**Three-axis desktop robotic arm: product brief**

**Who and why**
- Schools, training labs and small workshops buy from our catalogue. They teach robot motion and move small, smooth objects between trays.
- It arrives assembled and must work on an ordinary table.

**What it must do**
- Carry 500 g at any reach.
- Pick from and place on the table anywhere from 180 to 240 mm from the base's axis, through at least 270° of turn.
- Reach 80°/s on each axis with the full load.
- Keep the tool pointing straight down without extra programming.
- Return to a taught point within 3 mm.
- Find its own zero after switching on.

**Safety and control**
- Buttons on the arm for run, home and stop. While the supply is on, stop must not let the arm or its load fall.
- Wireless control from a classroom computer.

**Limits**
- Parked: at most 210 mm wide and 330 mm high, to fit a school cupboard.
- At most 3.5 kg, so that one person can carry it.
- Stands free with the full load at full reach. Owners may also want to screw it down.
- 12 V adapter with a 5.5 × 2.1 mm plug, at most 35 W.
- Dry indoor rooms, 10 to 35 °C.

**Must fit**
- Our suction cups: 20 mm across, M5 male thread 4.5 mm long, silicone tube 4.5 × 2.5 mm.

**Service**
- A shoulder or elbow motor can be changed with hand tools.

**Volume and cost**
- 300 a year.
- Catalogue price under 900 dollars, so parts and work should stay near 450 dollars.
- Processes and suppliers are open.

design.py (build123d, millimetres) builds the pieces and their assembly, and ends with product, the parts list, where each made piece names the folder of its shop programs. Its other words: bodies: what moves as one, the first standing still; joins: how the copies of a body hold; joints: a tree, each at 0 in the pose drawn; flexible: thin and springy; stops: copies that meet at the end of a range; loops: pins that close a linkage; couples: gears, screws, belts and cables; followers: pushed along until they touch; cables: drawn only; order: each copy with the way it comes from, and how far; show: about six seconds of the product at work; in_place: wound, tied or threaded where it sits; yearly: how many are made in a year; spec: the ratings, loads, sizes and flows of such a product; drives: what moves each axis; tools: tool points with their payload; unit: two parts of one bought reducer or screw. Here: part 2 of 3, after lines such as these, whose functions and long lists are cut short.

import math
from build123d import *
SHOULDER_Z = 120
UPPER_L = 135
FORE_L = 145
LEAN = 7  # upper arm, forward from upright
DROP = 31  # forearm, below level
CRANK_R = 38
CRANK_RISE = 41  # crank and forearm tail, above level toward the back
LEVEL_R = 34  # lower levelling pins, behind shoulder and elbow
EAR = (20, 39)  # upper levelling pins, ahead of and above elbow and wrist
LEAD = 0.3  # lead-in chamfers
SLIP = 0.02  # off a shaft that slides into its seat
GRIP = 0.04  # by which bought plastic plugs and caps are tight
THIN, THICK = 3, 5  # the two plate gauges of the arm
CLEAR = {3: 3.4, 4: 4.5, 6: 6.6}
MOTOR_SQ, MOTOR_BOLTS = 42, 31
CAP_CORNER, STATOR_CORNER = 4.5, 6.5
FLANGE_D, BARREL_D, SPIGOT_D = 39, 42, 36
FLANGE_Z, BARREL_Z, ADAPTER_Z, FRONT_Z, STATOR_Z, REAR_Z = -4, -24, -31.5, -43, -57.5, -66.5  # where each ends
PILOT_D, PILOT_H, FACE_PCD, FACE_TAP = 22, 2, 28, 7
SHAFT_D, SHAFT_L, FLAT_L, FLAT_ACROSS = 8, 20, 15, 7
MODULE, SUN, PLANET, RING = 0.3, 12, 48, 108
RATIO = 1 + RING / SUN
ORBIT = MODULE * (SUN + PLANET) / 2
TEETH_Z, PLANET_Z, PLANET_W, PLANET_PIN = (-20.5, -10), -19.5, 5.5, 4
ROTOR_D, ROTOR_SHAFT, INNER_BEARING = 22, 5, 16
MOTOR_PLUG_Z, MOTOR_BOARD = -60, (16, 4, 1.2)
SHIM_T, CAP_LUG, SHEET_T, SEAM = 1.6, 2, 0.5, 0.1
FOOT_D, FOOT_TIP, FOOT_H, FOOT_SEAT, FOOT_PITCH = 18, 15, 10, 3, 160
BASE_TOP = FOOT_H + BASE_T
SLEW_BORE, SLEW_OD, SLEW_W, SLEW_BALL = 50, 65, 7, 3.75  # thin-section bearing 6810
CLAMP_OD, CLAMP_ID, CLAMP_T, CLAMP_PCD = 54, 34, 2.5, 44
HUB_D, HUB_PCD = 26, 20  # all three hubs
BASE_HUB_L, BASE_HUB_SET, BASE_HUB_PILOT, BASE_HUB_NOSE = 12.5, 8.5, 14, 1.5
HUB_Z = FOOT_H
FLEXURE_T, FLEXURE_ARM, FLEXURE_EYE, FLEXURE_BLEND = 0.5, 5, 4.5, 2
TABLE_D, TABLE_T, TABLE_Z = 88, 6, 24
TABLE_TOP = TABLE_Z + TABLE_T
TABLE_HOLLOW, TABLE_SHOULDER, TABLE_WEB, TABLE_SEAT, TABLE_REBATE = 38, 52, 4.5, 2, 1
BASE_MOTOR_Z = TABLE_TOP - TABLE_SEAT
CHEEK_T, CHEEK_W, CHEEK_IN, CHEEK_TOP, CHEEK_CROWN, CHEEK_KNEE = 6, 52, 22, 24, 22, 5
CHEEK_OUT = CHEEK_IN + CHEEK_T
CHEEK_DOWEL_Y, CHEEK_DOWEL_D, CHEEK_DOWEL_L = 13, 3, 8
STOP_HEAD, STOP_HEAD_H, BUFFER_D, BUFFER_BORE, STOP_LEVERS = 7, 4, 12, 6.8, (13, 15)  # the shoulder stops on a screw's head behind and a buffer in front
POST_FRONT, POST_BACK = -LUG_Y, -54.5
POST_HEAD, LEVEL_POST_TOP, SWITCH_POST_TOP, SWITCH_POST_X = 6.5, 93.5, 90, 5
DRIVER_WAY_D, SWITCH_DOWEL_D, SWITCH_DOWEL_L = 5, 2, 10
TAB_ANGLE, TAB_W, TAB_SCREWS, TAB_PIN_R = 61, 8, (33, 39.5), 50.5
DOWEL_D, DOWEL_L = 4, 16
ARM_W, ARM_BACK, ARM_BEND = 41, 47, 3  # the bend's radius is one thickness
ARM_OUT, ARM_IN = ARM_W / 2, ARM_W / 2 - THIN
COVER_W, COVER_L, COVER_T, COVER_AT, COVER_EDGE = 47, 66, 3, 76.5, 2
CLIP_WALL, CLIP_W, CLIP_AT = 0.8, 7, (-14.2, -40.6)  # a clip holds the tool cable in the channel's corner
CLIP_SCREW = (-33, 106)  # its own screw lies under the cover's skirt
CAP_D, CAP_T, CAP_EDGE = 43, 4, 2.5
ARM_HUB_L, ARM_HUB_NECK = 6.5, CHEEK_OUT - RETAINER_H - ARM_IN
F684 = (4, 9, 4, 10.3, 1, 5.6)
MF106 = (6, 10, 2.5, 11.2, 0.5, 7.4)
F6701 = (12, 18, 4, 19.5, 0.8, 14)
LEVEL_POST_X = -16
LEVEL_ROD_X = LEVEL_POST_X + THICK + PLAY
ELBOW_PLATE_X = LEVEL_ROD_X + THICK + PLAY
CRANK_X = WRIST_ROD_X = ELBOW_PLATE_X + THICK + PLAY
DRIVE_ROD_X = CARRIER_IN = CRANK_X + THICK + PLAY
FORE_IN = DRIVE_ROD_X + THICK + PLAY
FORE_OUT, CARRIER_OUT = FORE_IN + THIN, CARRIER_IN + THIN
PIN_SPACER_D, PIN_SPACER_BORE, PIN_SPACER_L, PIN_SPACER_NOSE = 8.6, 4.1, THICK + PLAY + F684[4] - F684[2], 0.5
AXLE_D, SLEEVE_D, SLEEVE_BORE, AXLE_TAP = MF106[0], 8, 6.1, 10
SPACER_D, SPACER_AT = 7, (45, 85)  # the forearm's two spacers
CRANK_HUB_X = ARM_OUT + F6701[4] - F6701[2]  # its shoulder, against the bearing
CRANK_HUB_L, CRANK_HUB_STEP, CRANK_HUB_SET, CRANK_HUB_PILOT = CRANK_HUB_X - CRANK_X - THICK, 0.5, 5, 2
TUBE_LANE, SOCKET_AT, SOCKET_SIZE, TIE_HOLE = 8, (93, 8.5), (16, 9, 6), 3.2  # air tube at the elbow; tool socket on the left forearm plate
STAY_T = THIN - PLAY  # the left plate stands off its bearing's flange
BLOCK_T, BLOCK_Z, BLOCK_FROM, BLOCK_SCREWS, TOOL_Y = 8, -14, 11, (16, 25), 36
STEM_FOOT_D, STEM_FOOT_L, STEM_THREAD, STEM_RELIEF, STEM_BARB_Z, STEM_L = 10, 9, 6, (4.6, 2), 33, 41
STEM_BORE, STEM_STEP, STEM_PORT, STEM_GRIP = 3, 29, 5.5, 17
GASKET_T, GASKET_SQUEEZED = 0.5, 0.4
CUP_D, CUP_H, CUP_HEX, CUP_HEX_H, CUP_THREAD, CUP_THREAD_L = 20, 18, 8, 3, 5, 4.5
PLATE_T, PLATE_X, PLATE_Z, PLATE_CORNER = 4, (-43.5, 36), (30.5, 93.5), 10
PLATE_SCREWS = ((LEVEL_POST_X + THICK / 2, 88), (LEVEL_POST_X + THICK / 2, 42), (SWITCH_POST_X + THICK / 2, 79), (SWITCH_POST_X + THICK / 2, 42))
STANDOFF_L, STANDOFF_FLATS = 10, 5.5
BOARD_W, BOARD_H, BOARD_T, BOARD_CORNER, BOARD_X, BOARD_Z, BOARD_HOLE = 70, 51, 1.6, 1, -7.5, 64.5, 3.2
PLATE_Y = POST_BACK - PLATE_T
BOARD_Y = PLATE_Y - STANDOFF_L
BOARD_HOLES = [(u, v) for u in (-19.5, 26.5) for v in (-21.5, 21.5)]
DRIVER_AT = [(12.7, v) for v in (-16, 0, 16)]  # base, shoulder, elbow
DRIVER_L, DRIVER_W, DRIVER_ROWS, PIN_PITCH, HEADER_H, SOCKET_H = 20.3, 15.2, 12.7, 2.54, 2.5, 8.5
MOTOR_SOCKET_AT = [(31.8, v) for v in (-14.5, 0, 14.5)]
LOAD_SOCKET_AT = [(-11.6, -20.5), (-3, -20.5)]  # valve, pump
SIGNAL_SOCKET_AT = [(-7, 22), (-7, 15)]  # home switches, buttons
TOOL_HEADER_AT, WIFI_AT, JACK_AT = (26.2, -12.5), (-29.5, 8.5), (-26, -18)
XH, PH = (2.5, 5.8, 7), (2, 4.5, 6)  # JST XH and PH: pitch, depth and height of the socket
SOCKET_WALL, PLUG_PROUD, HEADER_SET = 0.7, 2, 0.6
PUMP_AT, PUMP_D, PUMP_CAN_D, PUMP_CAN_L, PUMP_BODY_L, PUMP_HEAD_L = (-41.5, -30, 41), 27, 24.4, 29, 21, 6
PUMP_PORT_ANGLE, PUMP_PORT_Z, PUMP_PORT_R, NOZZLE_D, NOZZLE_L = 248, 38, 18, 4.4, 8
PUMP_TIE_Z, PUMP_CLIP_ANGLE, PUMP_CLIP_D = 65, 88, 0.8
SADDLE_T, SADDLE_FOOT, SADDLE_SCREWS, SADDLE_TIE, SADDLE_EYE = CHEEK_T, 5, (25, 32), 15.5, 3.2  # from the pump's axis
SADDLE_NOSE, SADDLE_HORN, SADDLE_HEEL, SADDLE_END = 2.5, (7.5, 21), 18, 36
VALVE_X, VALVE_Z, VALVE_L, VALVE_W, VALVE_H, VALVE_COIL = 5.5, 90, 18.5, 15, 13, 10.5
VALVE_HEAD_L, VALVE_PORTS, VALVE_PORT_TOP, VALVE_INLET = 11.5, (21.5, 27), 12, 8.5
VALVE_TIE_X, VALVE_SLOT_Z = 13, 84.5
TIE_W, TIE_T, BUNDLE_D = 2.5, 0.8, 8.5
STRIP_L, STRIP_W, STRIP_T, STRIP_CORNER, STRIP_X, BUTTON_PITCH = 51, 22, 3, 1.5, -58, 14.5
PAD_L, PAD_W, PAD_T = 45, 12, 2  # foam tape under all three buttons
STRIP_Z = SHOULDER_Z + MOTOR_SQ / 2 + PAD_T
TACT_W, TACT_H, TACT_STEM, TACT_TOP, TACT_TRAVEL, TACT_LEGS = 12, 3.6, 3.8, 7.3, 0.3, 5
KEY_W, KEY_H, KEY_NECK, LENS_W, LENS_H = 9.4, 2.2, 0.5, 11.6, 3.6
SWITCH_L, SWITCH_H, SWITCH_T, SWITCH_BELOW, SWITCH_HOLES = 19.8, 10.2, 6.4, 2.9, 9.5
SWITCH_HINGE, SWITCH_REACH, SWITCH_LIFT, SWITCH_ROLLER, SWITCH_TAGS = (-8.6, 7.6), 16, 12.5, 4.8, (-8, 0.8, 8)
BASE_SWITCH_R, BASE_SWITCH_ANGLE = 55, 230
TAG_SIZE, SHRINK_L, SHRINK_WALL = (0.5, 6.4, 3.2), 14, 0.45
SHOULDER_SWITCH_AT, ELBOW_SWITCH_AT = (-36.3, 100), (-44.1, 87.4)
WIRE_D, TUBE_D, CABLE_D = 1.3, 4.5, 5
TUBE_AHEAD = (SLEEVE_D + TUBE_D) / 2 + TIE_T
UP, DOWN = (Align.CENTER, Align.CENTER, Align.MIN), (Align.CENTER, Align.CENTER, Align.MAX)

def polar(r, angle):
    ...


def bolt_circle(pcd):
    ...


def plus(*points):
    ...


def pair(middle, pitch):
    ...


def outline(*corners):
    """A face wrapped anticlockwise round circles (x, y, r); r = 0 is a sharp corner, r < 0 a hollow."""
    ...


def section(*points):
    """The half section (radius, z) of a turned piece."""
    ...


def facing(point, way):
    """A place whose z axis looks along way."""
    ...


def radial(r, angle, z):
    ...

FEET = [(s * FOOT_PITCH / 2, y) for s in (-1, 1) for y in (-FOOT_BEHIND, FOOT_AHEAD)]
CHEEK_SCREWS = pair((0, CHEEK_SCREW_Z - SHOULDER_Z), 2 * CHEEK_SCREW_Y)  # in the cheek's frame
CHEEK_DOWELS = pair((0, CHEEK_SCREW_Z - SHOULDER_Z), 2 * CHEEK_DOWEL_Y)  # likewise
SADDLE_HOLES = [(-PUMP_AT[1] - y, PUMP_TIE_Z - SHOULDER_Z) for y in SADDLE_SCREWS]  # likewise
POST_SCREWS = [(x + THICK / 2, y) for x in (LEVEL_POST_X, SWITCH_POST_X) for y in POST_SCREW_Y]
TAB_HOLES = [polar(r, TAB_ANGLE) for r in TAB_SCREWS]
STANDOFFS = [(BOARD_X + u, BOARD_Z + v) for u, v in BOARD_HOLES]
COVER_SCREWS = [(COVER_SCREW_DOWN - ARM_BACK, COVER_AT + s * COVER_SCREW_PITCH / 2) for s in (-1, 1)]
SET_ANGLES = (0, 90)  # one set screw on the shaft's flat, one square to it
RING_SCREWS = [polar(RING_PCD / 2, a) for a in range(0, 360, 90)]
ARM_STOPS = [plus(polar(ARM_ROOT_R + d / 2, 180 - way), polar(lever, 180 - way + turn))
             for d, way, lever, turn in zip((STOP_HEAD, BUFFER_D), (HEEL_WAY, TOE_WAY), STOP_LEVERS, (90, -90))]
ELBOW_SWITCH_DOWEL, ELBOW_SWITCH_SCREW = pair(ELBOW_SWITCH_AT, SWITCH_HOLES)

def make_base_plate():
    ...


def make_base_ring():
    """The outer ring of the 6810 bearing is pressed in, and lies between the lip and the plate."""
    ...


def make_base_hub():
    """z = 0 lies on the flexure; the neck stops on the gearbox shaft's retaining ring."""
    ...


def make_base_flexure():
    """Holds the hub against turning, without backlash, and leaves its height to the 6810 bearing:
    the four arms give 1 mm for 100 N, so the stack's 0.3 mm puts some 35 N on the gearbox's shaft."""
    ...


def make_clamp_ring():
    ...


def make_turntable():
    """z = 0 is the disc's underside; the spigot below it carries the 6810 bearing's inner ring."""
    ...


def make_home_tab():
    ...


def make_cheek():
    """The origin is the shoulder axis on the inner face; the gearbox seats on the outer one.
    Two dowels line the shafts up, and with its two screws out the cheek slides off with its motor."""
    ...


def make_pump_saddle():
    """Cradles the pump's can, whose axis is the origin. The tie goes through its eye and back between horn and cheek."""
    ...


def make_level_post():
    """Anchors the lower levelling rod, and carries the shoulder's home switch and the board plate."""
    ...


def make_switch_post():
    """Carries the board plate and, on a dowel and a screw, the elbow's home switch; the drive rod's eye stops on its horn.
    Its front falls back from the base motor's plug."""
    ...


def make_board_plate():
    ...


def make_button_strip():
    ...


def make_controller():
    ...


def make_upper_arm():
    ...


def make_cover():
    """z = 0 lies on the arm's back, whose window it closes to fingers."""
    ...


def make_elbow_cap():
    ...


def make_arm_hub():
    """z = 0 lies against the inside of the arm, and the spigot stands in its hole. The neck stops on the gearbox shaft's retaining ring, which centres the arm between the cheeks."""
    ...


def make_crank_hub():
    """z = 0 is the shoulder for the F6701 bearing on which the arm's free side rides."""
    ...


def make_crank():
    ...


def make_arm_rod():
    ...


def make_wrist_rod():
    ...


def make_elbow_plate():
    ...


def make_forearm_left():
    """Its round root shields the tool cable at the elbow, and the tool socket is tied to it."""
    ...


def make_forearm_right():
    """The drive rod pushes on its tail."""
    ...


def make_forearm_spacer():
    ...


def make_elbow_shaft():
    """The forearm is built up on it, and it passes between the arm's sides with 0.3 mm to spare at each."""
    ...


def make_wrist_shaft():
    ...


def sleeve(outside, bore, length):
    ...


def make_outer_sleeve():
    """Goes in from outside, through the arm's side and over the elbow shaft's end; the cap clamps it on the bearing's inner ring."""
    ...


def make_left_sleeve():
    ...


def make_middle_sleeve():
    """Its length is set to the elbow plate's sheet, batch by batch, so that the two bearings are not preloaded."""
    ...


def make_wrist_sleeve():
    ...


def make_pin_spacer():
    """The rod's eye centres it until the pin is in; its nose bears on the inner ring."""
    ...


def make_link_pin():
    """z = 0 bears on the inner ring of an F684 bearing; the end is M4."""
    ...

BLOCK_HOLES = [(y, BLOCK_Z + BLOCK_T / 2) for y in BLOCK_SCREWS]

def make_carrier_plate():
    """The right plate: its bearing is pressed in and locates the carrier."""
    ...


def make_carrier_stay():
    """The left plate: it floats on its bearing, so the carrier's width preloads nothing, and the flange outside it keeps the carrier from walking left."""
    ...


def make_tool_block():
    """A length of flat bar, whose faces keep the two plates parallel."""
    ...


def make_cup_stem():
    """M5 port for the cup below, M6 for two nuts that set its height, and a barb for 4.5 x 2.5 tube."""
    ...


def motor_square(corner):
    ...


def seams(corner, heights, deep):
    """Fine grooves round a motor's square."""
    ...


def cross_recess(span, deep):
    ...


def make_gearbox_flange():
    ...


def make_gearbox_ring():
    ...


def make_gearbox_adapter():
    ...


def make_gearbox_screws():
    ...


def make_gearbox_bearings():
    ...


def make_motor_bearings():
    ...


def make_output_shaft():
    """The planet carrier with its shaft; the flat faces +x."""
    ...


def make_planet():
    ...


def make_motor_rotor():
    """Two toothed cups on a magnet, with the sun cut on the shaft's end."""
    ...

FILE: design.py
def make_motor_front_cap():
    with BuildPart() as cap:
        extrude(Pos(0, 0, FRONT_Z) * motor_square(CAP_CORNER), ADAPTER_Z - FRONT_Z, dir=(0, 0, 1))
        seams(CAP_CORNER, [ADAPTER_Z - SHIM_T], LEAD)  # of the shim plate
        with BuildSketch(Plane.XY.offset(FRONT_Z)):
            add(motor_square(CAP_CORNER))
            add(motor_square(STATOR_CORNER), mode=Mode.SUBTRACT)
        extrude(amount=-CAP_LUG)  # four lugs lap over the stator's corners
        with Locations((0, 0, ADAPTER_Z)):
            Cylinder(PILOT_D / 2, PILOT_H, align=UP)
        with Locations(facing((0, 0, FRONT_Z), (0, 0, -1))):
            CounterBoreHole(ROTOR_SHAFT, INNER_BEARING / 2, ADAPTER_Z - FRONT_Z)
            Hole(SPIGOT_D / 2 + 1, 4)
        with GridLocations(MOTOR_BOLTS, MOTOR_BOLTS, 2, 2):
            Hole(3 / 2)
    return cap.part


def make_motor_stator():
    with BuildPart() as stator:
        with BuildSketch(Plane.XY.offset(STATOR_Z)):
            add(motor_square(STATOR_CORNER))
            Circle(SPIGOT_D / 2, mode=Mode.SUBTRACT)
            Circle(ROTOR_D / 2 + 1.2)
            with PolarLocations(ROTOR_D / 2 + 4, 8):
                Rectangle(8, 3.6)  # the eight poles
            with PolarLocations(ROTOR_D / 2, 8, 22.5):
                Rectangle(4, 1.6, mode=Mode.SUBTRACT)
            Circle(ROTOR_D / 2, mode=Mode.SUBTRACT)
            with GridLocations(MOTOR_BOLTS, MOTOR_BOLTS, 2, 2):
                Circle(3 / 2, mode=Mode.SUBTRACT)
        extrude(amount=FRONT_Z - STATOR_Z)
        seams(STATOR_CORNER, [STATOR_Z + k * SHEET_T for k in range(2, round((FRONT_Z - STATOR_Z) / SHEET_T), 2)], SEAM)  # at every second lamination
    return stator.part


def make_motor_winding():
    with BuildPart() as coils:
        with Locations((0, 0, (FRONT_Z + STATOR_Z) / 2)):
            with PolarLocations(ROTOR_D / 2 + 3.7, 8):
                Box(4.6, 8.6, FRONT_Z - STATOR_Z + 5)
                Box(4.6, 3.6, FRONT_Z - STATOR_Z, mode=Mode.SUBTRACT)
    return coils.part


def make_motor_rear_cap():
    with BuildPart() as cap:
        extrude(Pos(0, 0, REAR_Z) * motor_square(CAP_CORNER), STATOR_Z - REAR_Z, dir=(0, 0, 1))
        chamfer(cap.edges().group_by(Axis.Z)[0], 2 * LEAD)
        with Locations((0, 0, STATOR_Z)):
            CounterBoreHole(4.7, INNER_BEARING / 2, STATOR_Z - REAR_Z - 1.5)
            Hole(SPIGOT_D / 2 + 1, 3)
        with Locations(facing((0, 0, REAR_Z), (0, 0, -1))):
            with GridLocations(MOTOR_BOLTS, MOTOR_BOLTS, 2, 2):
                CounterBoreHole(3 / 2, 3.2, 2.8)
    return cap.part


def make_motor_board():
    """Stands out of the rear cap and carries the socket."""
    with BuildPart() as board:
        with Locations((0, -MOTOR_SQ / 2, MOTOR_PLUG_Z - PH[1] / 2)):
            Box(*MOTOR_BOARD, align=(Align.CENTER, Align.MAX, Align.MAX))
    return board.part


def make_motor_tie_screws():
    with BuildPart() as screws:
        with Locations((0, 0, REAR_Z + 2.8)):
            with GridLocations(MOTOR_BOLTS, MOTOR_BOLTS, 2, 2):
                Cylinder(3 / 2, 26, align=UP)
                Cylinder(2.7, 2.2, align=DOWN)
        with Locations((0, 0, REAR_Z + 0.6)):
            with GridLocations(MOTOR_BOLTS, MOTOR_BOLTS, 2, 2):
                cross_recess(3, 1.2)
    return screws.part


# ================================================================ Bought bearings and fasteners
def flanged_outer(size):
    """z = 0 is the flange's outer face."""
    _, outside, width, flange, lip, inner = size
    r, land = inner / 2 + 0.1, outside / 2 - 0.6
    with BuildPart() as ring:
        revolve(section((r, LEAD - width), (land, LEAD - width), (land, -width), (outside / 2, -width), (outside / 2, -lip), (flange / 2, -lip), (flange / 2, 0),
                        (land, 0), (land, -LEAD), (r, -LEAD)), Axis.Z)
    return ring.part


def flanged_inner(size):
    with BuildPart() as ring:
        Cylinder(size[5] / 2, size[2], align=DOWN)
        Hole(size[0] / 2)
    return ring.part


def slew_ring(bore, outside):
    with BuildPart() as ring:
        with BuildSketch(Plane.XZ):
            with Locations(((bore + outside) / 4, SLEW_W / 2)):
                Rectangle((outside - bore) / 2, SLEW_W)
            chamfer(vertices(), LEAD)
            with Locations(((SLEW_BORE + SLEW_OD) / 4, SLEW_W / 2)):
                Circle(SLEW_BALL * 0.52, mode=Mode.SUBTRACT)
        revolve(axis=Axis.Z)
    return ring.part


def make_slew_outer_ring():
    return slew_ring((SLEW_BORE + SLEW_OD) / 2 + 0.6 * SLEW_BALL, SLEW_OD)


def make_slew_inner_ring():
    return slew_ring(SLEW_BORE, (SLEW_BORE + SLEW_OD) / 2 - 0.6 * SLEW_BALL)


def make_slew_balls():
    with BuildPart() as balls:
        with BuildSketch(Plane.XZ):
            with Locations(((SLEW_BORE + SLEW_OD) / 4, SLEW_W / 2 + 0.2 * SLEW_BALL)):
                Rectangle(0.35 * SLEW_BALL, 0.8 * SLEW_BALL)  # the cage
        revolve(axis=Axis.Z)
        with Locations((0, 0, SLEW_W / 2)):
            with PolarLocations((SLEW_BORE + SLEW_OD) / 4, 28):
                Sphere(SLEW_BALL / 2)
    return balls.part


def screw(kind, d, length):
    """A screw to its standard's sizes: cap ISO 4762, button ISO 7380, sunk ISO 10642, pan ISO 7045, set ISO 4026."""
    r, tip = d / 2, 0.12 * d
    head, key = {"cap": ([(r, 0), (0.75 * d + 0.5, 0), (0.75 * d + 0.5, 0.9 * d), (0.65 * d + 0.5, d)], 0.5 * d + 1),
                 "button": ([(r, 0), (0.95 * d, 0), (0.95 * d, 0.08 * d), (0.86 * d, 0.22 * d), (0.66 * d, 0.41 * d), (0.39 * d, 0.55 * d)], 0.63 * d),
                 "sunk": ([(r, -0.62 * d), (1.12 * d, 0)], 0.63 * d),
                 "pan": ([(r, 0), (d, 0), (d, 0.36 * d), (0.6 * d, 0.8 * d)], 0),
                 "set": ([(r, 0)], 0.5 * d)}[kind]
    top = head[-1][1]
    with BuildPart() as piece:
        revolve(section((0, -length), (r - tip, -length), (r, tip - length), *head, (0, top)), Axis.Z)
        if key:
            with BuildSketch(Plane.XY.offset(top)):
                RegularPolygon(key / 2, 6, major_radius=False)
            extrude(amount=-0.4 * d, mode=Mode.SUBTRACT)
        else:
            with Locations((0, 0, top)):
                cross_recess(d, 0.5 * d)
    return piece.part


def thin_nut(flats, height, thread):
    """ISO 4035."""
    with BuildPart() as nut:
        with BuildSketch():
            RegularPolygon(flats / 2, 6, major_radius=False)
            Circle(thread / 2, mode=Mode.SUBTRACT)
        extrude(amount=height)
    return nut.part


def make_standoff():
    with BuildPart() as standoff:
        Cylinder(0.59 * STANDOFF_FLATS, STANDOFF_L, align=UP)
        chamfer(standoff.edges().filter_by(GeomType.CIRCLE), 0.08 * STANDOFF_FLATS)
        with BuildSketch():
            RegularPolygon(STANDOFF_FLATS / 2, 6, major_radius=False, rotation=30)
        extrude(amount=STANDOFF_L, mode=Mode.INTERSECT)
        Hole(3 / 2)
    return standoff.part


def dowel(d, length):
    """ISO 2338."""
    with BuildPart() as pin:
        Cylinder(d / 2, length, align=UP)
        chamfer(pin.edges().filter_by(GeomType.CIRCLE), d / 10)
    return pin.part


def make_stop_buffer():
    """Stretched over a stop screw's head."""
    return sleeve(BUFFER_D, BUFFER_BORE, STOP_HEAD_H)


def make_foot():
    with BuildPart() as foot:
        Cone(FOOT_TIP / 2, FOOT_D / 2, FOOT_H, align=DOWN)
        fillet(foot.edges().group_by(Axis.Z)[0], 1.5)
        with Locations(facing((0, 0, -FOOT_H), (0, 0, -1))):
            CounterBoreHole(3.2 / 2, 4, FOOT_H - FOOT_SEAT)
    return foot.part


# ================================================================ Bought vacuum parts
def make_cup_fitting():
    with BuildPart() as fitting:
        with BuildSketch():
            RegularPolygon(CUP_HEX / 2, 6, major_radius=False)
        extrude(amount=-CUP_HEX_H)
        Cylinder(CUP_THREAD / 2, CUP_THREAD_L, align=UP)
        Cylinder(2.25, CUP_HEX_H + 4.5, align=DOWN)
        Hole(1.1)
    return fitting.part


def make_cup_gasket():
    return sleeve(CUP_HEX, CUP_THREAD, GASKET_T)


def make_cup():
    top, wall = -CUP_HEX_H, 1.5
    outside = [(3.75, top), (3.75, top - 4.5), (9.2, top - 8.3), (9.2, top - 9.1), (6.15, top - 12.9), (CUP_D / 2, top - CUP_H)]
    with BuildPart() as cup:
        revolve(section(*outside, *[(r - wall, z) for r, z in outside[::-1]]), Axis.Z)
    return cup.part


def make_pump_motor():
    """A 370 can motor; its eccentric rocks the diaphragm."""
    with BuildPart() as motor:
        Cylinder(PUMP_CAN_D / 2, PUMP_CAN_L, align=UP)
        fillet(motor.edges().group_by(Axis.Z)[0], 1)
        Cylinder(3.2, 1.5, align=DOWN)
        with GridLocations(17, 0, 2, 1):
            Box(0.5, 2, 3, align=DOWN)
        with Locations((0, 0, PUMP_CAN_L)):
            Cylinder(1, 4, align=UP)
        with Locations((1, 0, PUMP_CAN_L + 2)):
            Cylinder(4, 5, align=UP)
    return motor.part


def make_pump_body():
    top = PUMP_CAN_L + PUMP_BODY_L
    with BuildPart() as body:
        revolve(section((2, PUMP_CAN_L), (PUMP_D / 2, PUMP_CAN_L), (PUMP_D / 2, top), (PUMP_D / 2 - 3, top), (PUMP_D / 2 - 3, PUMP_CAN_L + 1.5), (2, PUMP_CAN_L + 1.5)), Axis.Z)
        with Locations(radial(PUMP_D / 2 - 2, PUMP_PORT_ANGLE, PUMP_PORT_Z)):
            Cylinder(NOZZLE_D / 2 + 1.2, 3.5, align=UP)
            Cylinder(NOZZLE_D / 2, PUMP_PORT_R - PUMP_D / 2 + 2, align=UP)
            Cylinder(1.1, PUMP_PORT_R, mode=Mode.SUBTRACT)
    return body.part


def make_pump_diaphragm():
    with BuildPart() as diaphragm:
        with Locations((0, 0, PUMP_CAN_L + PUMP_BODY_L)):
            Cylinder(PUMP_D / 2, 1, align=UP)
            with PolarLocations(5.8, 3):
                Cylinder(4, 6, align=DOWN)
        with PolarLocations(5.8, 3):
            Hole(1.1)
    return diaphragm.part


def make_pump_head():
    foot = PUMP_CAN_L + PUMP_BODY_L + 1
    with BuildPart() as head:
        with Locations((0, 0, foot)):
            Cylinder(PUMP_D / 2, PUMP_HEAD_L, align=UP)
            fillet(head.edges().group_by(Axis.Z)[-1], 1)
            Cylinder(NOZZLE_D / 2, PUMP_HEAD_L + NOZZLE_L, align=UP)
            fillet(head.edges().group_by(Axis.Z)[-1], 0.8)
            Cylinder(8, 2, align=UP, mode=Mode.SUBTRACT)
        Hole(1.1)
        with Locations((0, 0, foot + PUMP_HEAD_L)):
            with PolarLocations(PUMP_D / 2 - 1.8, 3, PUMP_CLIP_ANGLE):
                Box(4, 1.6, 2.4, mode=Mode.SUBTRACT)  # seats of the wire clips
    return head.part


def make_pump_clips():
    """The hooks of the three wires that hold the head on."""
    floor = PUMP_CAN_L + PUMP_BODY_L + 1 + PUMP_HEAD_L - 1.2
    with BuildPart() as clips:
        with Locations(*[radial(PUMP_D / 2 - 3.6, PUMP_CLIP_ANGLE + a, floor + PUMP_CLIP_D / 2) for a in (0, 120, 240)]):
            Cylinder(PUMP_CLIP_D / 2, 3, align=UP)
    return clips.part


def make_valve_frame():
    """The valve's axis is x; its core is the way to the pump."""
    with BuildPart() as frame:
        Box(VALVE_L, VALVE_W, VALVE_H, align=(Align.MIN, Align.CENTER, Align.CENTER))
        with Locations((VALVE_L / 2, 0)):
            Box(VALVE_L - 2, VALVE_W - 2, VALVE_H, mode=Mode.SUBTRACT)
        with Locations(*[(VALVE_L, s * VALVE_W / 2) for s in (-1, 1)]):
            Box(3, 1, 5, mode=Mode.SUBTRACT)  # staked tabs
        with Locations(facing((0, 0, 0), (1, 0, 0))):
            Hole(2)
    return frame.part


def make_valve_core():
    with BuildPart() as core:
        with Locations(facing((0, 0, 0), (1, 0, 0))):
            Cylinder(2, VALVE_L, align=UP)
            Cylinder(1.7, VALVE_INLET, align=DOWN)
            Hole(0.9)
    return core.part


def make_valve_coil():
    with BuildPart() as coil:
        with Locations(facing((1, 0, 0), (1, 0, 0))):
            Cylinder(VALVE_COIL / 2, VALVE_L - 2, align=UP)
            Hole(2)
    return coil.part


def make_valve_head():
    """The first port goes to the cup, the second lets air in."""
    with BuildPart() as head:
        with Locations((VALVE_L, 0, -3)):
            Box(VALVE_HEAD_L, VALVE_W - 2, 8, align=(Align.MIN, Align.CENTER, Align.MIN))
        fillet(head.edges().filter_by(Axis.X), 1)
        with Locations(*[(x, 0) for x in VALVE_PORTS]):
            Cylinder(1.7, VALVE_PORT_TOP, align=UP)
        with Locations((VALVE_PORTS[0], 0)):
            Cylinder(0.9, VALVE_PORT_TOP, align=UP, mode=Mode.SUBTRACT)
        with Locations((VALVE_PORTS[1], 0, 2)):
            Cylinder(0.9, VALVE_PORT_TOP, align=UP, mode=Mode.SUBTRACT)
        with Locations(facing((VALVE_L, 0, 0), (1, 0, 0))):
            Cylinder(1.5, VALVE_PORTS[0] - VALVE_L + 1.5, align=UP, mode=Mode.SUBTRACT)
    return head.part


def tie(head_at, *loop):
    """A cable tie drawn round circles (x, y, r), its tail cut off."""
    with BuildPart() as strap:
        with Locations(head_at):
            Box(4.5, 4.5, TIE_W + 2)
        outer = [(x, y, r + TIE_T) for x, y, r in loop]
        if len(loop) > 1:
            extrude(outline(*outer), TIE_W / 2, both=True)
            extrude(outline(*loop), TIE_W, both=True, mode=Mode.SUBTRACT)
        else:
            Cylinder(outer[0][2], TIE_W)
            Hole(loop[0][2])
    return strap.part


def make_pump_tie():
    """Round the can, and through the saddle's eye."""
    r, eye = PUMP_CAN_D / 2, SADDLE_TIE - 1.1
    return tie(polar(r + 1.5, 215), (0, 0, r), (r - 0.1, eye, 0.1), (SADDLE_NOSE, eye, 0.1))


def make_valve_tie():
    """Round the coil, and through the hole in the board plate."""
    below = VALVE_SLOT_Z - VALVE_Z - VALVE_H / 2 + 1.5
    return tie((PLATE_T + 3.2, below), (0, 0, VALVE_COIL / 2), (-0.3, below + 0.3, 0.3), (PLATE_T + 0.3, below + 0.3, 0.3))


def make_socket_tie():
    """Round the tool socket's waist, over the forearm plate's edge and back through its hole."""
    inner, outer, half = SOCKET_SIZE[2] / 2, -SOCKET_SIZE[2] / 2 - THIN, SOCKET_SIZE[1] / 2
    return tie((inner + 2.25, 0), *[(x, y, 0.1) for x, y in ((inner - 0.1, -half), (inner - 0.1, half), (outer + 0.1, half), (outer + 0.1, -half))])


def make_tube_tie():
    """Two linked ties: one round the elbow shaft's collar, one round the air tube in front of it."""
    with BuildPart() as ties:
        add(tie((0, -SLEEVE_D / 2 - 2.25), (0, 0, SLEEVE_D / 2)))
        with Locations(facing((TUBE_AHEAD, 0, 0), (0, 1, 0))):
            Cylinder(TUBE_D / 2 + TIE_T, TIE_W)
            Cylinder(TUBE_D / 2, TIE_W, mode=Mode.SUBTRACT)
    return ties.part


def make_cable_clip():
    """A P-clip on the cable's axis; its doubled tab lies against the arm's side."""
    r, eye = CABLE_D / 2 + CLIP_WALL, CLIP_SCREW[0] - CLIP_AT[1]
    with BuildPart() as clip:
        with BuildSketch():
            Circle(r)
            with Locations((-r, 0)):
                Rectangle(2 * CLIP_WALL, eye + CLIP_W / 2, align=(Align.MIN, Align.MIN))
            Circle(CABLE_D / 2, mode=Mode.SUBTRACT)
        extrude(amount=CLIP_W / 2, both=True)
        with Locations(facing((0, eye, 0), (1, 0, 0))):
            Hole(CLEAR[3] / 2)
    return clip.part


def make_bundle_tie():
    return tie((0, BUNDLE_D / 2 + 2), (0, 0, BUNDLE_D / 2))


# ================================================================ Bought switches and electronics
def make_switch_case():
    """Subminiature microswitch, 20 x 10: the origin lies midway between its holes, the lever at +y."""
    top = SWITCH_H - SWITCH_BELOW
    with BuildPart() as case:
        with Locations((0, top - SWITCH_H / 2)):
            Box(SWITCH_L, SWITCH_H, SWITCH_T, align=UP)
        chamfer(case.edges().filter_by(Axis.Z), 0.4)
        with Locations(*pair((0, 0), SWITCH_HOLES)):
            Hole(2.35 / 2)
        with Locations((-2.5, top - 1.4, SWITCH_T / 2)):
            Box(2.9, 2.8, 2.1, mode=Mode.SUBTRACT)
        with Locations((*SWITCH_HINGE, SWITCH_T / 2)):
            Cylinder(0.65, 3.8, mode=Mode.SUBTRACT)
    return case.part


def make_switch_lever():
    with BuildPart() as lever:
        with Locations(Location((*SWITCH_HINGE, SWITCH_T / 2), (0, 0, SWITCH_LIFT))):
            Cylinder(0.6, 3.6)
            Box(SWITCH_REACH, 0.3, 3.6, align=(Align.MIN, Align.CENTER, Align.CENTER))
            with Locations(*[(SWITCH_REACH, 2, s * 1.65) for s in (-1, 1)]):
                Box(2, 4.3, 0.3)
            with Locations((SWITCH_REACH, 3.4)):
                Cylinder(SWITCH_ROLLER / 2, 3)
        with Locations(facing((-2.5, 7.6, SWITCH_T / 2), (0, 1, 0))):
            Cylinder(1, 2.6)  # the plunger
    return lever.part


def make_switch_tags():
    with BuildPart() as tags:
        with Locations(*[(x, -SWITCH_BELOW - TAG_SIZE[1] / 2, SWITCH_T / 2) for x in SWITCH_TAGS]):
            Box(*TAG_SIZE)
    return tags.part


def make_tag_sleeve():
    """Shrunk over a tag and its lead, so that a pull or a bend does not reach the solder; z runs along the tag."""
    thick, long, wide = TAG_SIZE
    with BuildPart() as shrink:
        with BuildSketch(Plane.XY, Plane.XY.offset(long)):
            Ellipse(WIRE_D / 2 + SHRINK_WALL, wide / 2 + SHRINK_WALL)
        with BuildSketch(Plane.XY.offset(SHRINK_L)):
            Ellipse(WIRE_D / 2 + SHRINK_WALL, WIRE_D / 2 + SHRINK_WALL + SEAM)
        loft(ruled=True)
        Box(thick - GRIP, wide - GRIP, long, align=UP, mode=Mode.SUBTRACT)
        with Locations((0, 0, SHRINK_L)):
            Hole(WIRE_D / 2, SHRINK_L - long)
    return shrink.part


def make_stop_resistor():
    """Lies across the red button's spare legs and closes the stop loop."""
    with BuildPart() as chip:
        Box(TACT_LEGS, 2.5, 0.6, align=UP)
    return chip.part


def make_button_body():
    """Tactile switch 12 x 12, with its legs bent out flat for wires."""
    with BuildPart() as body:
        Box(TACT_W, TACT_W, TACT_H, align=UP)
        with Locations((0, 0, TACT_H)):
            with GridLocations(9, 9, 2, 2):
                Cylinder(0.85, 0.4, align=UP)
            Hole(3.5, 1.6)
        with Locations((0, 0, 1.3)):
            with GridLocations(TACT_LEGS, TACT_W, 2, 2):
                Box(1, 4, 0.4)
    return body.part


def make_button_stem():
    with BuildPart() as stem:
        with Locations((0, 0, TACT_H - 0.8)):
            Cylinder(3.4, 1.7, align=UP)
            Box(TACT_STEM, TACT_STEM, TACT_TOP - TACT_H + 0.8, align=UP)
    return stem.part


def make_button_cap():
    """z = 0 rests on the stem's top."""
    with BuildPart() as cap:
        with Locations((0, 0, KEY_NECK)):
            Box(KEY_W, KEY_W, KEY_H, align=UP)
            Box(TACT_STEM + 1.4, TACT_STEM + 1.4, KEY_NECK + KEY_H, align=DOWN)
        Box(TACT_STEM - GRIP, TACT_STEM - GRIP, KEY_H, align=DOWN, mode=Mode.SUBTRACT)
    return cap.part


def make_button_lens():
    with BuildPart() as lens:
        with Locations((0, 0, KEY_NECK)):
            Box(LENS_W, LENS_W, LENS_H, align=UP)
            fillet(lens.edges().filter_by(Axis.Z), 0.8)
            Box(KEY_W - GRIP, KEY_W - GRIP, KEY_H, align=UP, mode=Mode.SUBTRACT)
    return lens.part


def make_button_pad():
    with BuildPart() as pad:
        Box(PAD_L, PAD_W, PAD_T, align=DOWN)
    return pad.part


def socket(series, ways):
    """A shrouded JST header; z = 0 is its back, and two slots key the plug."""
    pitch, deep, high = series
    with BuildPart() as shroud:
        Box(pitch * (ways + 1), deep, high, align=UP)
        with Locations((0, 0, 2)):
            Box(pitch * (ways + 1) - 2 * SOCKET_WALL, deep - 2 * SOCKET_WALL, high, align=UP, mode=Mode.SUBTRACT)
        with Locations(*[(s * pitch * (ways - 1) / 2, deep / 2, 3) for s in (-1, 1)]):
            Box(1.2, 2 * SOCKET_WALL, high, align=UP, mode=Mode.SUBTRACT)
    return shroud.part


def plug(series, ways):
    pitch, deep, high = series
    with BuildPart() as housing:
        with Locations((0, 0, 2)):
            Box(pitch * (ways + 1) - 2 * SOCKET_WALL, deep - 2 * SOCKET_WALL + GRIP, high - 2 + PLUG_PROUD, align=UP)
        with Locations(*[(s * pitch * (ways - 1) / 2, deep / 2 - SOCKET_WALL, 3.5) for s in (-1, 1)]):
            Box(0.9, SOCKET_WALL, high - 3.5 + PLUG_PROUD, align=(Align.CENTER, Align.MIN, Align.MIN))
        with Locations((0, 0, high + PLUG_PROUD)):
            Box(pitch * (ways + 1), deep - 2 * SOCKET_WALL, 0.8, align=DOWN)
            with GridLocations(pitch, 0, ways, 1):
                Box(pitch - 0.6, 2, 2, mode=Mode.SUBTRACT)
    return housing.part


def make_motor_header():
    """The right-angle XH-type header without feet: its pins turn down right behind the shroud."""
    with BuildPart() as header:
        add(socket(XH, 4))
        with Locations((0, -XH[1] / 4, -HEADER_SET)):
            with GridLocations(XH[0], 0, 4, 1):
                Box(0.64, XH[1] / 2, 2 * HEADER_SET)
    return header.part


def make_tool_socket():
    """An in-line JST SM socket for a gripper; the cable enters at -x, and the mouth looks toward the wrist."""
    with BuildPart() as housing:
        Box(*SOCKET_SIZE)
        fillet(housing.edges().filter_by(Axis.X), 1)
        with Locations((SOCKET_SIZE[0] / 2, 0)):
            Box(12, 7, 4, mode=Mode.SUBTRACT)
    return housing.part


def driver_pins():
    return GridLocations(PIN_PITCH, DRIVER_ROWS, 8, 2)


def make_driver_socket():
    with BuildPart() as strip:
        Box(8 * PIN_PITCH, PIN_PITCH, SOCKET_H, align=UP)
        with Locations((0, 0, SOCKET_H)):
            with GridLocations(PIN_PITCH, 0, 8, 1):
                Box(0.64 - GRIP, 0.64 - GRIP, 6.5, align=DOWN, mode=Mode.SUBTRACT)
    return strip.part


def make_driver_board():
    """A4988 module; z = 0 lies on its sockets."""
    with BuildPart() as board:
        with Locations((0, 0, HEADER_H)):
            Box(DRIVER_L, DRIVER_W, BOARD_T, align=UP)
        with driver_pins():
            Box(0.64, 0.64, 20, mode=Mode.SUBTRACT)
    return board.part


def make_driver_chip():
    with BuildPart() as chip:
        with GridLocations(0, DRIVER_ROWS, 1, 2):
            Box(DRIVER_L, 2.5, HEADER_H, align=UP)
        with driver_pins():
            Box(0.64, 0.64, 20, mode=Mode.SUBTRACT)
        with Locations((0, -1.3, HEADER_H + BOARD_T)):
            Box(5, 5, 0.9, align=UP)
    return chip.part


def make_driver_metal():
    """Its pins, the current trimmer and the chip resistors and capacitors."""
    top = HEADER_H + BOARD_T
    with BuildPart() as metal:
        with Locations((0, 0, top)):
            with driver_pins():
                Box(0.64, 0.64, top + 6, align=DOWN)
                Cone(0.85, 0.35, 1.2, align=UP)
            with Locations((7.2, -0.3)):
                Cylinder(1.7, 1.4, align=UP)
            with Locations((-8.6, 2.8), (-8.6, -2.6), (-6, 3.2), (-6.2, -0.4), (-4.6, -3.2), (-2, 3.4), (1.2, 3.4), (4.6, 3.2), (4.2, -3)):
                Box(1.1, 2, 0.7, align=UP)
        with Locations((7.2, -0.3, top + 1.4)):
            cross_recess(2.2, 0.5)
    return metal.part


def make_wifi_board():
    """ESP-12F module, its aerial toward -x."""
    with BuildPart() as board:
        Box(24, 16, 0.8, align=UP)
        with Locations((3.5, 0)):
            with GridLocations(2, 16, 8, 2):
                Hole(0.45)
    return board.part


def make_wifi_shield():
    with BuildPart() as can:
        with Locations((3.2, 0, 0.8)):
            Box(15.2, 12.2, 2.4, align=UP)
        fillet(can.edges().group_by(Axis.Z)[-1], 0.4)
    return can.part

def make_wifi_aerial():
    with BuildPart() as aerial:
        with BuildSketch(Plane.XY.offset(0.8)):
            with Locations((-9, 0)):
                Rectangle(4.4, 14)
            with Locations(*[(-9 + (-1) ** k * 0.6, (k - 3) * 1.95) for k in range(7)]):
                Rectangle(4.4, 1.4, mode=Mode.SUBTRACT)
        extrude(amount=0.1)
    return aerial.part


def make_power_jack():
    """Barrel jack 5.5 x 2.1; the origin is its centre pin's leg, the mouth looks toward -x."""
    with BuildPart() as jack:
        with BuildSketch(Plane.YZ.offset(0.7)):
            Rectangle(9, 6.5, align=(Align.CENTER, Align.MIN))
            with Locations((0, 6.5)):
                Circle(4.2)
        extrude(amount=-11)
        with Locations((-12, 0)):
            Box(3.4, 9, 11, align=UP)
        with Locations(facing((-13.7, 0, 6.5), (-1, 0, 0))):
            Hole(3.15, 11)
        with Locations(facing((-2.7, 0, 6.5), (-1, 0, 0))):
            Cylinder(1, 9, align=UP)
    return jack.part


# ================================================================ Places
def side(x, point=(0, 0), angle=0):
    """A plate's place: its plane is y-z, its thickness runs along +x."""
    return Pos(x, *point) * Rot(angle, 0, 0) * Plane.YZ.location


def across(x, point, way):
    """A place on a cross axis, with z looking along +x or -x."""
    return facing((x, *point), (way, 0, 0))


def spot(place, *local):
    return tuple(round(c, 3) for c in (place * Pos(*local)).position)


def way_of(place, *local):
    return tuple(round(c, 4) for c in (place * Pos(*local)).position - place.position)


SHOULDER = (0, SHOULDER_Z)
ELBOW = plus(SHOULDER, polar(UPPER_L, 90 - LEAN))
WRIST = plus(ELBOW, polar(FORE_L, -DROP))
CRANK_PIN, TAIL_PIN = (plus(p, polar(CRANK_R, 180 - CRANK_RISE)) for p in (SHOULDER, ELBOW))
POST_PIN, LEVEL_PIN = (plus(p, (-LEVEL_R, 0)) for p in (SHOULDER, ELBOW))
ELBOW_EAR, WRIST_EAR = (plus(p, EAR) for p in (ELBOW, WRIST))
SPACERS = [plus(ELBOW, polar(s, -DROP)) for s in SPACER_AT]
ARM = Pos(0, *SHOULDER) * Rot(-LEAN, 0, 0)
FORE = Pos(0, *ELBOW) * Rot(-DROP, 0, 0)
COVER = ARM * Pos(0, -ARM_BACK, COVER_AT) * Rot(90, 0, 0)
STEM = Pos(0, WRIST[0] + TOOL_Y, WRIST[1] + BLOCK_Z - STEM_GRIP)
CUP = STEM * Pos(0, 0, -GASKET_SQUEEZED)
CHEEKS = [Rot(0, 0, 180) * side(CHEEK_IN, SHOULDER), side(CHEEK_IN, SHOULDER)]
BASE_HUB = Pos(0, 0, HUB_Z)
ARM_HUB = ARM * Plane((-ARM_IN, 0, 0), x_dir=(0, 0, 1), z_dir=(-1, 0, 0)).location
CRANK_HUB = side(CRANK_HUB_X, SHOULDER, -CRANK_RISE)  # on both hubs, a key reaches the set screws from the open front
# Base, shoulder and elbow drives: the cases with their sockets at -y on the base and at -z on the other two, and the output shafts with their flats under the set screws
MOTORS = [Plane((0, 0, BASE_MOTOR_Z), x_dir=(-1, 0, 0), z_dir=(0, 0, -1)).location,
          Plane((-CHEEK_OUT, *SHOULDER), x_dir=(0, 1, 0), z_dir=(1, 0, 0)).location,
          Plane((CHEEK_OUT, *SHOULDER), x_dir=(0, -1, 0), z_dir=(-1, 0, 0)).location]
OUTPUT_TURN = [180, -LEAN, CRANK_RISE + 180]
OUTPUTS = [m * Rot(0, 0, a) for m, a in zip(MOTORS, OUTPUT_TURN)]
ROTORS = [m * Rot(0, 0, a * RATIO) for m, a in zip(MOTORS, OUTPUT_TURN)]
PLANETS = [o * Rot(0, 0, k * 120) * Pos(ORBIT, 0, PLANET_Z) * Rot(0, 0, -a * RING / PLANET) for o, a in zip(OUTPUTS, OUTPUT_TURN) for k in range(3)]
MOTOR_SOCKETS = [m * Pos(0, -MOTOR_SQ / 2, MOTOR_PLUG_Z) * Rot(90, 0, 0) for m in MOTORS]
SET_SCREWS = [hub * radial(8 + (FLAT_ACROSS - SHAFT_D / 2 if a == flat else (SHAFT_D - SLIP) / 2), a, z)
              for hub, z, flat in ((BASE_HUB, BASE_HUB_SET, 0), (ARM_HUB, -ARM_HUB_L / 2, 90), (CRANK_HUB, -CRANK_HUB_SET, 0)) for a in SET_ANGLES]
# The six rod eyes: crank, tail, post, elbow plate's back, its ear, and the carrier
EYES = [across(x + (THICK + F684[4] if way > 0 else -F684[4]), p, way) for x, p, way in (
    (DRIVE_ROD_X, CRANK_PIN, 1), (DRIVE_ROD_X, TAIL_PIN, -1), (LEVEL_ROD_X, POST_PIN, 1), (LEVEL_ROD_X, LEVEL_PIN, -1), (WRIST_ROD_X, ELBOW_EAR, 1), (WRIST_ROD_X, WRIST_EAR, -1))]
# The six hinge bearings, left and right: forearm, elbow plate, carrier
HINGES = [across(x + way * MF106[4], p, way) for p, faces in ((ELBOW, (-FORE_OUT, FORE_OUT)), (ELBOW, (ELBOW_PLATE_X, ELBOW_PLATE_X + THICK)), (WRIST, (-CARRIER_OUT, CARRIER_OUT)))
          for x, way in zip(faces, (-1, 1))]
ARM_BEARING = across(ARM_OUT + F6701[4], SHOULDER, 1)
SWITCHES = [Pos(*polar(BASE_SWITCH_R, BASE_SWITCH_ANGLE), BASE_TOP) * Rot(0, 0, BASE_SWITCH_ANGLE - 180),
            side(LEVEL_POST_X - SWITCH_T, SHOULDER_SWITCH_AT), side(SWITCH_POST_X - SWITCH_T, ELBOW_SWITCH_AT)]
SWITCH_SCREWS = [s * Pos(*p, SWITCH_T * (k == 0)) * Rot(180 * (k > 0), 0, 0) for k, s in enumerate(SWITCHES) for p in pair((0, 0), SWITCH_HOLES)[k == 2:]]
TAG_SLEEVES = [SWITCHES[0] * Pos(x, -SWITCH_BELOW, SWITCH_T / 2) * Rot(90, 0, 0) for x in SWITCH_TAGS[:2]]
STOPS = [CHEEKS[0] * Pos(*p) * Rot(180, 0, 0) for p in ARM_STOPS]
BUTTONS = [Pos(STRIP_X + k * BUTTON_PITCH, 0, STRIP_Z + STRIP_T) for k in (-1, 0, 1)]
PUMP = Pos(*PUMP_AT)
VALVE = Pos(VALVE_X, PLATE_Y, VALVE_Z + VALVE_H / 2)
BOARD = Pos(BOARD_X, BOARD_Y, BOARD_Z) * Rot(90, 0, 0)
ON_BOARD = BOARD * Pos(0, 0, BOARD_T)
DRIVERS = [ON_BOARD * Pos(*p, SOCKET_H) for p in DRIVER_AT]
MOTOR_HEADERS = [ON_BOARD * Plane((u + HEADER_SET, v, XH[1] / 2), x_dir=(0, 1, 0), z_dir=(1, 0, 0)).location for u, v in MOTOR_SOCKET_AT]
LOAD_HEADERS = [ON_BOARD * Pos(*p) for p in LOAD_SOCKET_AT]
SIGNAL_HEADERS = [ON_BOARD * Pos(*p) for p in SIGNAL_SOCKET_AT]
TOOL_HEADER = ON_BOARD * Pos(*TOOL_HEADER_AT) * Rot(0, 0, 90)
TOOL_SOCKET = side(SOCKET_SIZE[2] / 2 - FORE_IN, ELBOW, -DROP) * Pos(*SOCKET_AT)
TOOL_TIE = FORE * Plane((SOCKET_SIZE[2] / 2 - FORE_IN, *SOCKET_AT), x_dir=(1, 0, 0), z_dir=(0, -1, 0)).location
BELOW = Rot(180, 0, 0)
# Three ties gather the loose loops: their places, and the way of the bundle there
TIES = [((51, -68.5, 75), (0.2, 0.2, 1)), ((-40, -104.5, 76), (1, -0.3, -0.1)), ((-13, -89.5, 87), (1, -0.3, -0.3))]

if __name__ == "__main__":
    sunk_3x6, sunk_3x8, sunk_3x10, sunk_3x12, sunk_4x16 = (screw("sunk", *s) for s in ((3, 6), (3, 8), (3, 10), (3, 12), (4, 16)))
    button_3x6, button_3x8, button_3x10, button_4x8, button_4x12 = (screw("button", *s) for s in ((3, 6), (3, 8), (3, 10), (4, 8), (4, 12)))
    cap_3x6, cap_3x10, cap_4x6, pan_2x10, set_4x8 = screw("cap", 3, 6), screw("cap", 3, 10), screw("cap", 4, 6), screw("pan", 2, 10), screw("set", 4, 8)
    cheek, foot, arm_rod, elbow_cap, link_pin = make_cheek(), make_foot(), make_arm_rod(), make_elbow_cap(), make_link_pin()
    button_cap = make_button_cap()
    each = lambda places, piece: [place * piece for place in places]
    assembly = Compound(children=[
        Pos(0, 0, BASE_TOP) * make_base_plate(),  # Base plate-1
        *each([Pos(*p, FOOT_H) for p in FEET], foot),  # Foot
        *each([Pos(*p, FOOT_H - FOOT_SEAT) * BELOW for p in FEET], button_3x6),  # Foot screw
        Pos(0, 0, BASE_TOP) * make_base_ring(),  # Base ring-1
        *each([Pos(*p, FOOT_H - FLEXURE_T) * BELOW for p in RING_SCREWS], button_4x12),  # Ring screw
        BASE_HUB * make_base_hub(),  # Base hub-1
        BASE_HUB * make_base_flexure(),  # Base flexure-1
        *each([Pos(*p, FOOT_H - FLEXURE_T) * BELOW for p in bolt_circle(HUB_PCD)], button_3x8),  # Base hub screw
        Pos(0, 0, BASE_TOP) * make_slew_outer_ring(),  # Slew outer ring-1
        Pos(0, 0, BASE_TOP) * make_slew_balls(),  # Slew balls-1
        Pos(0, 0, BASE_TOP) * make_slew_inner_ring(),  # Slew inner ring-1
        Pos(0, 0, TABLE_Z) * make_turntable(),  # Turntable-1
        Pos(0, 0, BASE_TOP - CLAMP_T) * BELOW * make_clamp_ring(),  # Clamp ring-1
        *each([Pos(*p, BASE_TOP - CLAMP_T) * BELOW for p in bolt_circle(CLAMP_PCD)], sunk_3x8),  # Clamp screw
        Pos(0, 0, TABLE_TOP) * Rot(0, 0, TAB_ANGLE) * make_home_tab(),  # Home tab-1
        Pos(*polar(TAB_PIN_R, TAB_ANGLE), TABLE_TOP + THIN - DOWEL_L) * dowel(DOWEL_D, DOWEL_L),  # Home pin-1
        *each([Pos(*p, TABLE_TOP + THIN) for p in TAB_HOLES], button_3x8),  # Tab screw
        *each(CHEEKS, cheek),  # Cheek
        *each([c * Pos(*p, CHEEK_T) for c in CHEEKS for p in CHEEK_SCREWS], button_4x12),  # Cheek screw
        *each([c * Pos(*p, -CHEEK_DOWEL_L / 2) for c in CHEEKS for p in CHEEK_DOWELS], dowel(CHEEK_DOWEL_D, CHEEK_DOWEL_L)),  # Cheek dowel
        *each(STOPS, cap_4x6),  # Stop screw
        STOPS[1] * make_stop_buffer(),  # Stop buffer-1
        side(LEVEL_POST_X) * make_level_post(),  # Level post-1
        side(SWITCH_POST_X) * make_switch_post(),  # Switch post-1
        *each([Pos(*p, TABLE_Z) * BELOW for p in POST_SCREWS], sunk_3x12),  # Post screw
        *each(MOTORS, make_gearbox_flange()),  # Gearbox flange
        *each(MOTORS, make_gearbox_ring()),  # Gearbox ring
        *each(MOTORS, make_gearbox_adapter()),  # Gearbox adapter
        *each(MOTORS, make_gearbox_screws()),  # Gearbox screws
        *each(MOTORS, make_gearbox_bearings()),  # Gearbox bearings
        *each(OUTPUTS, make_output_shaft()),  # Output shaft
        *each(PLANETS, make_planet()),  # Planet
        *each(ROTORS, make_motor_rotor()),  # Motor rotor
        *each(MOTORS, make_motor_front_cap()),  # Motor front cap
        *each(MOTORS, make_motor_stator()),  # Motor stator
        *each(MOTORS, make_motor_winding()),  # Motor winding
        *each(MOTORS, make_motor_rear_cap()),  # Motor rear cap
        *each(MOTORS, make_motor_bearings()),  # Motor bearings
        *each(MOTORS, make_motor_tie_screws()),  # Motor tie screws
        *each(MOTORS, make_motor_board()),  # Motor board
        *each(MOTOR_SOCKETS, socket(PH, 6)),  # Motor socket
        *each(MOTOR_SOCKETS, plug(PH, 6)),  # Motor plug
        *each([m * Pos(*p, t) for m, t in zip(MOTORS, (TABLE_WEB, CHEEK_T, CHEEK_T)) for p in bolt_circle(FACE_PCD)], sunk_3x10),  # Gearbox mount screw
        *each(SET_SCREWS, set_4x8),  # Hub set screw
        ARM * make_upper_arm(),  # Upper arm-1
        ARM_HUB * make_arm_hub(),  # Arm hub-1
        *each([ARM_HUB * Pos(*p, THIN) for p in bolt_circle(HUB_PCD)], sunk_3x8),  # Arm hub screw
        ARM_BEARING * flanged_outer(F6701),  # Arm bearing outer-1
        ARM_BEARING * flanged_inner(F6701),  # Arm bearing inner-1
        COVER * make_cover(),  # Cover-1
        *each([ARM * across(s * COVER_W / 2, p, s) for s in (1, -1) for p in COVER_SCREWS], sunk_3x6),  # Cover screw
        ARM * across(-ARM_OUT, CLIP_SCREW, -1) * sunk_3x8,  # Clip screw-1
        ARM * Pos(*CLIP_AT, CLIP_SCREW[1]) * make_cable_clip(),  # Cable clip-1
        ARM * across(2 * CLIP_WALL - ARM_IN, CLIP_SCREW, 1) * thin_nut(5.5, 1.5, 3),  # Clip nut-1
        CRANK_HUB * make_crank_hub(),  # Crank hub-1
        side(CRANK_X, SHOULDER, 180 - CRANK_RISE) * make_crank(),  # Crank-1
        *each([CRANK_HUB * Pos(*p, -CRANK_HUB_L - THICK) * BELOW for p in bolt_circle(HUB_PCD)], sunk_3x12),  # Crank screw
        side(DRIVE_ROD_X, TAIL_PIN, 270 - LEAN) * arm_rod,  # Arm rod-1
        side(LEVEL_ROD_X, LEVEL_PIN, 270 - LEAN) * arm_rod,  # Arm rod-2
        side(WRIST_ROD_X, ELBOW_EAR, -DROP) * make_wrist_rod(),  # Wrist rod-1
        *each(EYES, flanged_outer(F684)),  # Eye bearing outer
        *each(EYES, flanged_inner(F684)),  # Eye bearing inner
        *each(EYES, link_pin),  # Link pin
        *each([e * Pos(0, 0, -F684[2] - PIN_SPACER_L) for e in EYES], make_pin_spacer()),  # Pin spacer
        *each([across(FORE_OUT, TAIL_PIN, 1), across(CARRIER_OUT, WRIST_EAR, 1)], thin_nut(7, 2, 4)),  # Pin nut
        across(0, ELBOW, 1) * make_elbow_shaft(),  # Elbow shaft-1
        *each([across(s * ARM_OUT, ELBOW, s) for s in (-1, 1)], elbow_cap),  # Elbow cap
        *each([across(s * (ARM_OUT + CAP_T), ELBOW, s) for s in (-1, 1)], sunk_4x16),  # Cap screw
        *each(HINGES[:4] + HINGES[5:], flanged_outer(MF106)),  # Hinge bearing outer
        *each(HINGES[:4] + HINGES[5:], flanged_inner(MF106)),  # Hinge bearing inner
        HINGES[4] * flanged_outer(MF106),  # Floating bearing outer-1
        HINGES[4] * flanged_inner(MF106),  # Floating bearing inner-1
        *each(HINGES[:2], make_outer_sleeve()),  # Outer sleeve
        HINGES[2] * make_left_sleeve(),  # Left sleeve-1
        HINGES[3] * Pos(0, 0, -MF106[2]) * BELOW * make_middle_sleeve(),  # Middle sleeve-1
        side(TUBE_LANE, ELBOW, -LEAN) * make_tube_tie(),  # Tube tie-1
        *each(HINGES[4:], make_wrist_sleeve()),  # Wrist sleeve
        side(ELBOW_PLATE_X, ELBOW) * make_elbow_plate(),  # Elbow plate-1
        side(-FORE_OUT, ELBOW, -DROP) * make_forearm_left(),  # Forearm left-1
        side(FORE_IN, ELBOW, -DROP) * make_forearm_right(),  # Forearm right-1
        *each([across(0, p, 1) for p in SPACERS], make_forearm_spacer()),  # Forearm spacer
        across(0, WRIST, 1) * make_wrist_shaft(),  # Wrist shaft-1
        *each([across(s * FORE_OUT, p, s) for s in (-1, 1) for p in (*SPACERS, WRIST)], button_4x8),  # Forearm screw
        side(CARRIER_IN, WRIST) * make_carrier_plate(),  # Carrier plate-1
        side(-CARRIER_IN - STAY_T, WRIST) * make_carrier_stay(),  # Carrier stay-1
        Pos(0, WRIST[0], WRIST[1] + BLOCK_Z) * make_tool_block(),  # Tool block-1
        *each([across(s * (CARRIER_IN + t), plus(WRIST, p), s) for s, t in ((-1, STAY_T), (1, THIN)) for p in BLOCK_HOLES], button_3x8),  # Block screw
        STEM * make_cup_stem(),  # Cup stem-1
        *each([STEM * Pos(0, 0, z) * Rot(0, 0, 30) for z in (STEM_GRIP - 3, STEM_GRIP + BLOCK_T)], thin_nut(10, 3, STEM_THREAD)),  # Stem nut
        CUP * Pos(0, 0, (GASKET_SQUEEZED - GASKET_T) / 2) * make_cup_gasket(),  # Cup gasket-1
        CUP * make_cup_fitting(),  # Cup fitting-1
        CUP * make_cup(),  # Cup-1
        TOOL_SOCKET * make_tool_socket(),  # Tool socket-1
        TOOL_TIE * make_socket_tie(),  # Socket tie-1
        *each(SWITCHES, make_switch_case()),  # Switch case
        *each(SWITCHES, make_switch_lever()),  # Switch lever
        *each(SWITCHES, make_switch_tags()),  # Switch tags
        *each(SWITCH_SCREWS, pan_2x10),  # Switch screw
        across(SWITCH_POST_X + THICK, ELBOW_SWITCH_DOWEL, -1) * dowel(SWITCH_DOWEL_D, SWITCH_DOWEL_L),  # Switch dowel-1
        *each(TAG_SLEEVES, make_tag_sleeve()),  # Tag sleeve
        Pos(STRIP_X, 0, STRIP_Z) * make_button_strip(),  # Button strip-1
        Pos(STRIP_X, 0, STRIP_Z) * make_button_pad(),  # Button pad-1
        *each(BUTTONS, make_button_body()),  # Button body
        *each(BUTTONS, make_button_stem()),  # Button stem
        BUTTONS[0] * Pos(0, TACT_W / 2 + 1.3, 1.5) * make_stop_resistor(),  # Stop resistor-1
        BUTTONS[0] * Pos(0, 0, TACT_TOP) * button_cap,  # Red cap-1
        BUTTONS[1] * Pos(0, 0, TACT_TOP) * button_cap,  # Yellow cap-1
        BUTTONS[2] * Pos(0, 0, TACT_TOP) * button_cap,  # Green cap-1
        *each([b * Pos(0, 0, TACT_TOP) for b in BUTTONS], make_button_lens()),  # Button lens
        PUMP * make_pump_motor(),  # Pump motor-1
        PUMP * make_pump_body(),  # Pump body-1
        PUMP * make_pump_diaphragm(),  # Pump diaphragm-1
        PUMP * make_pump_head(),  # Pump head-1
        PUMP * make_pump_clips(),  # Pump clips-1
        Pos(*PUMP_AT[:2], PUMP_TIE_Z) * make_pump_tie(),  # Pump tie-1
        Pos(*PUMP_AT[:2], PUMP_TIE_Z - SADDLE_T / 2) * make_pump_saddle(),  # Pump saddle-1
        *each([CHEEKS[0] * Pos(*p, CHEEK_T + SADDLE_FOOT) for p in SADDLE_HOLES], button_3x10),  # Saddle screw
        Pos(0, POST_BACK, 0) * Rot(90, 0, 0) * make_board_plate(),  # Board plate-1
        *each([facing((x, PLATE_Y, z), (0, -1, 0)) for x, z in PLATE_SCREWS], cap_3x10),  # Plate screw
        *each([facing((x, PLATE_Y, z), (0, -1, 0)) for x, z in STANDOFFS], make_standoff()),  # Standoff
        *each([facing((x, POST_BACK, z), (0, 1, 0)) for x, z in STANDOFFS], button_3x8),  # Standoff screw
        VALVE * make_valve_frame(),  # Valve frame-1
        VALVE * make_valve_core(),  # Valve core-1
        VALVE * make_valve_coil(),  # Valve coil-1
        VALVE * make_valve_head(),  # Valve head-1
        side(VALVE_TIE_X, (PLATE_Y, VALVE_Z + VALVE_H / 2)) * make_valve_tie(),  # Valve tie-1
        BOARD * make_controller(),  # Controller-1
        *each([ON_BOARD * Pos(*p) for p in BOARD_HOLES], cap_3x6),  # Board screw
        *each([d * Pos(0, s * DRIVER_ROWS / 2, -SOCKET_H) for d in DRIVERS for s in (-1, 1)], make_driver_socket()),  # Driver socket
        *each(DRIVERS, make_driver_board()),  # Driver board
        *each(DRIVERS, make_driver_chip()),  # Driver chip
        *each(DRIVERS, make_driver_metal()),  # Driver pins
        ON_BOARD * Pos(*WIFI_AT) * make_wifi_board(),  # Wifi board-1
        ON_BOARD * Pos(*WIFI_AT) * make_wifi_shield(),  # Wifi shield-1
        ON_BOARD * Pos(*WIFI_AT) * make_wifi_aerial(),  # Wifi aerial-1
        ON_BOARD * Pos(*JACK_AT) * make_power_jack(),  # Power jack-1
        *each(MOTOR_HEADERS, make_motor_header()),  # Motor header
        *each(MOTOR_HEADERS, plug(XH, 4)),  # Motor lead plug
        *each(LOAD_HEADERS, socket(XH, 2)),  # Load header
        *each(LOAD_HEADERS, plug(XH, 2)),  # Load plug
        *each(SIGNAL_HEADERS, socket(XH, 6)),  # Signal header
        *each(SIGNAL_HEADERS, plug(XH, 6)),  # Signal plug
        TOOL_HEADER * socket(PH, 3),  # Tool header-1
        TOOL_HEADER * plug(PH, 3),  # Tool plug-1
        *each([Plane(at, x_dir=Vector(0, -1, 0.6).cross(Vector(along)), z_dir=along).location for at, along in TIES], make_bundle_tie()),  # Bundle tie
    ])
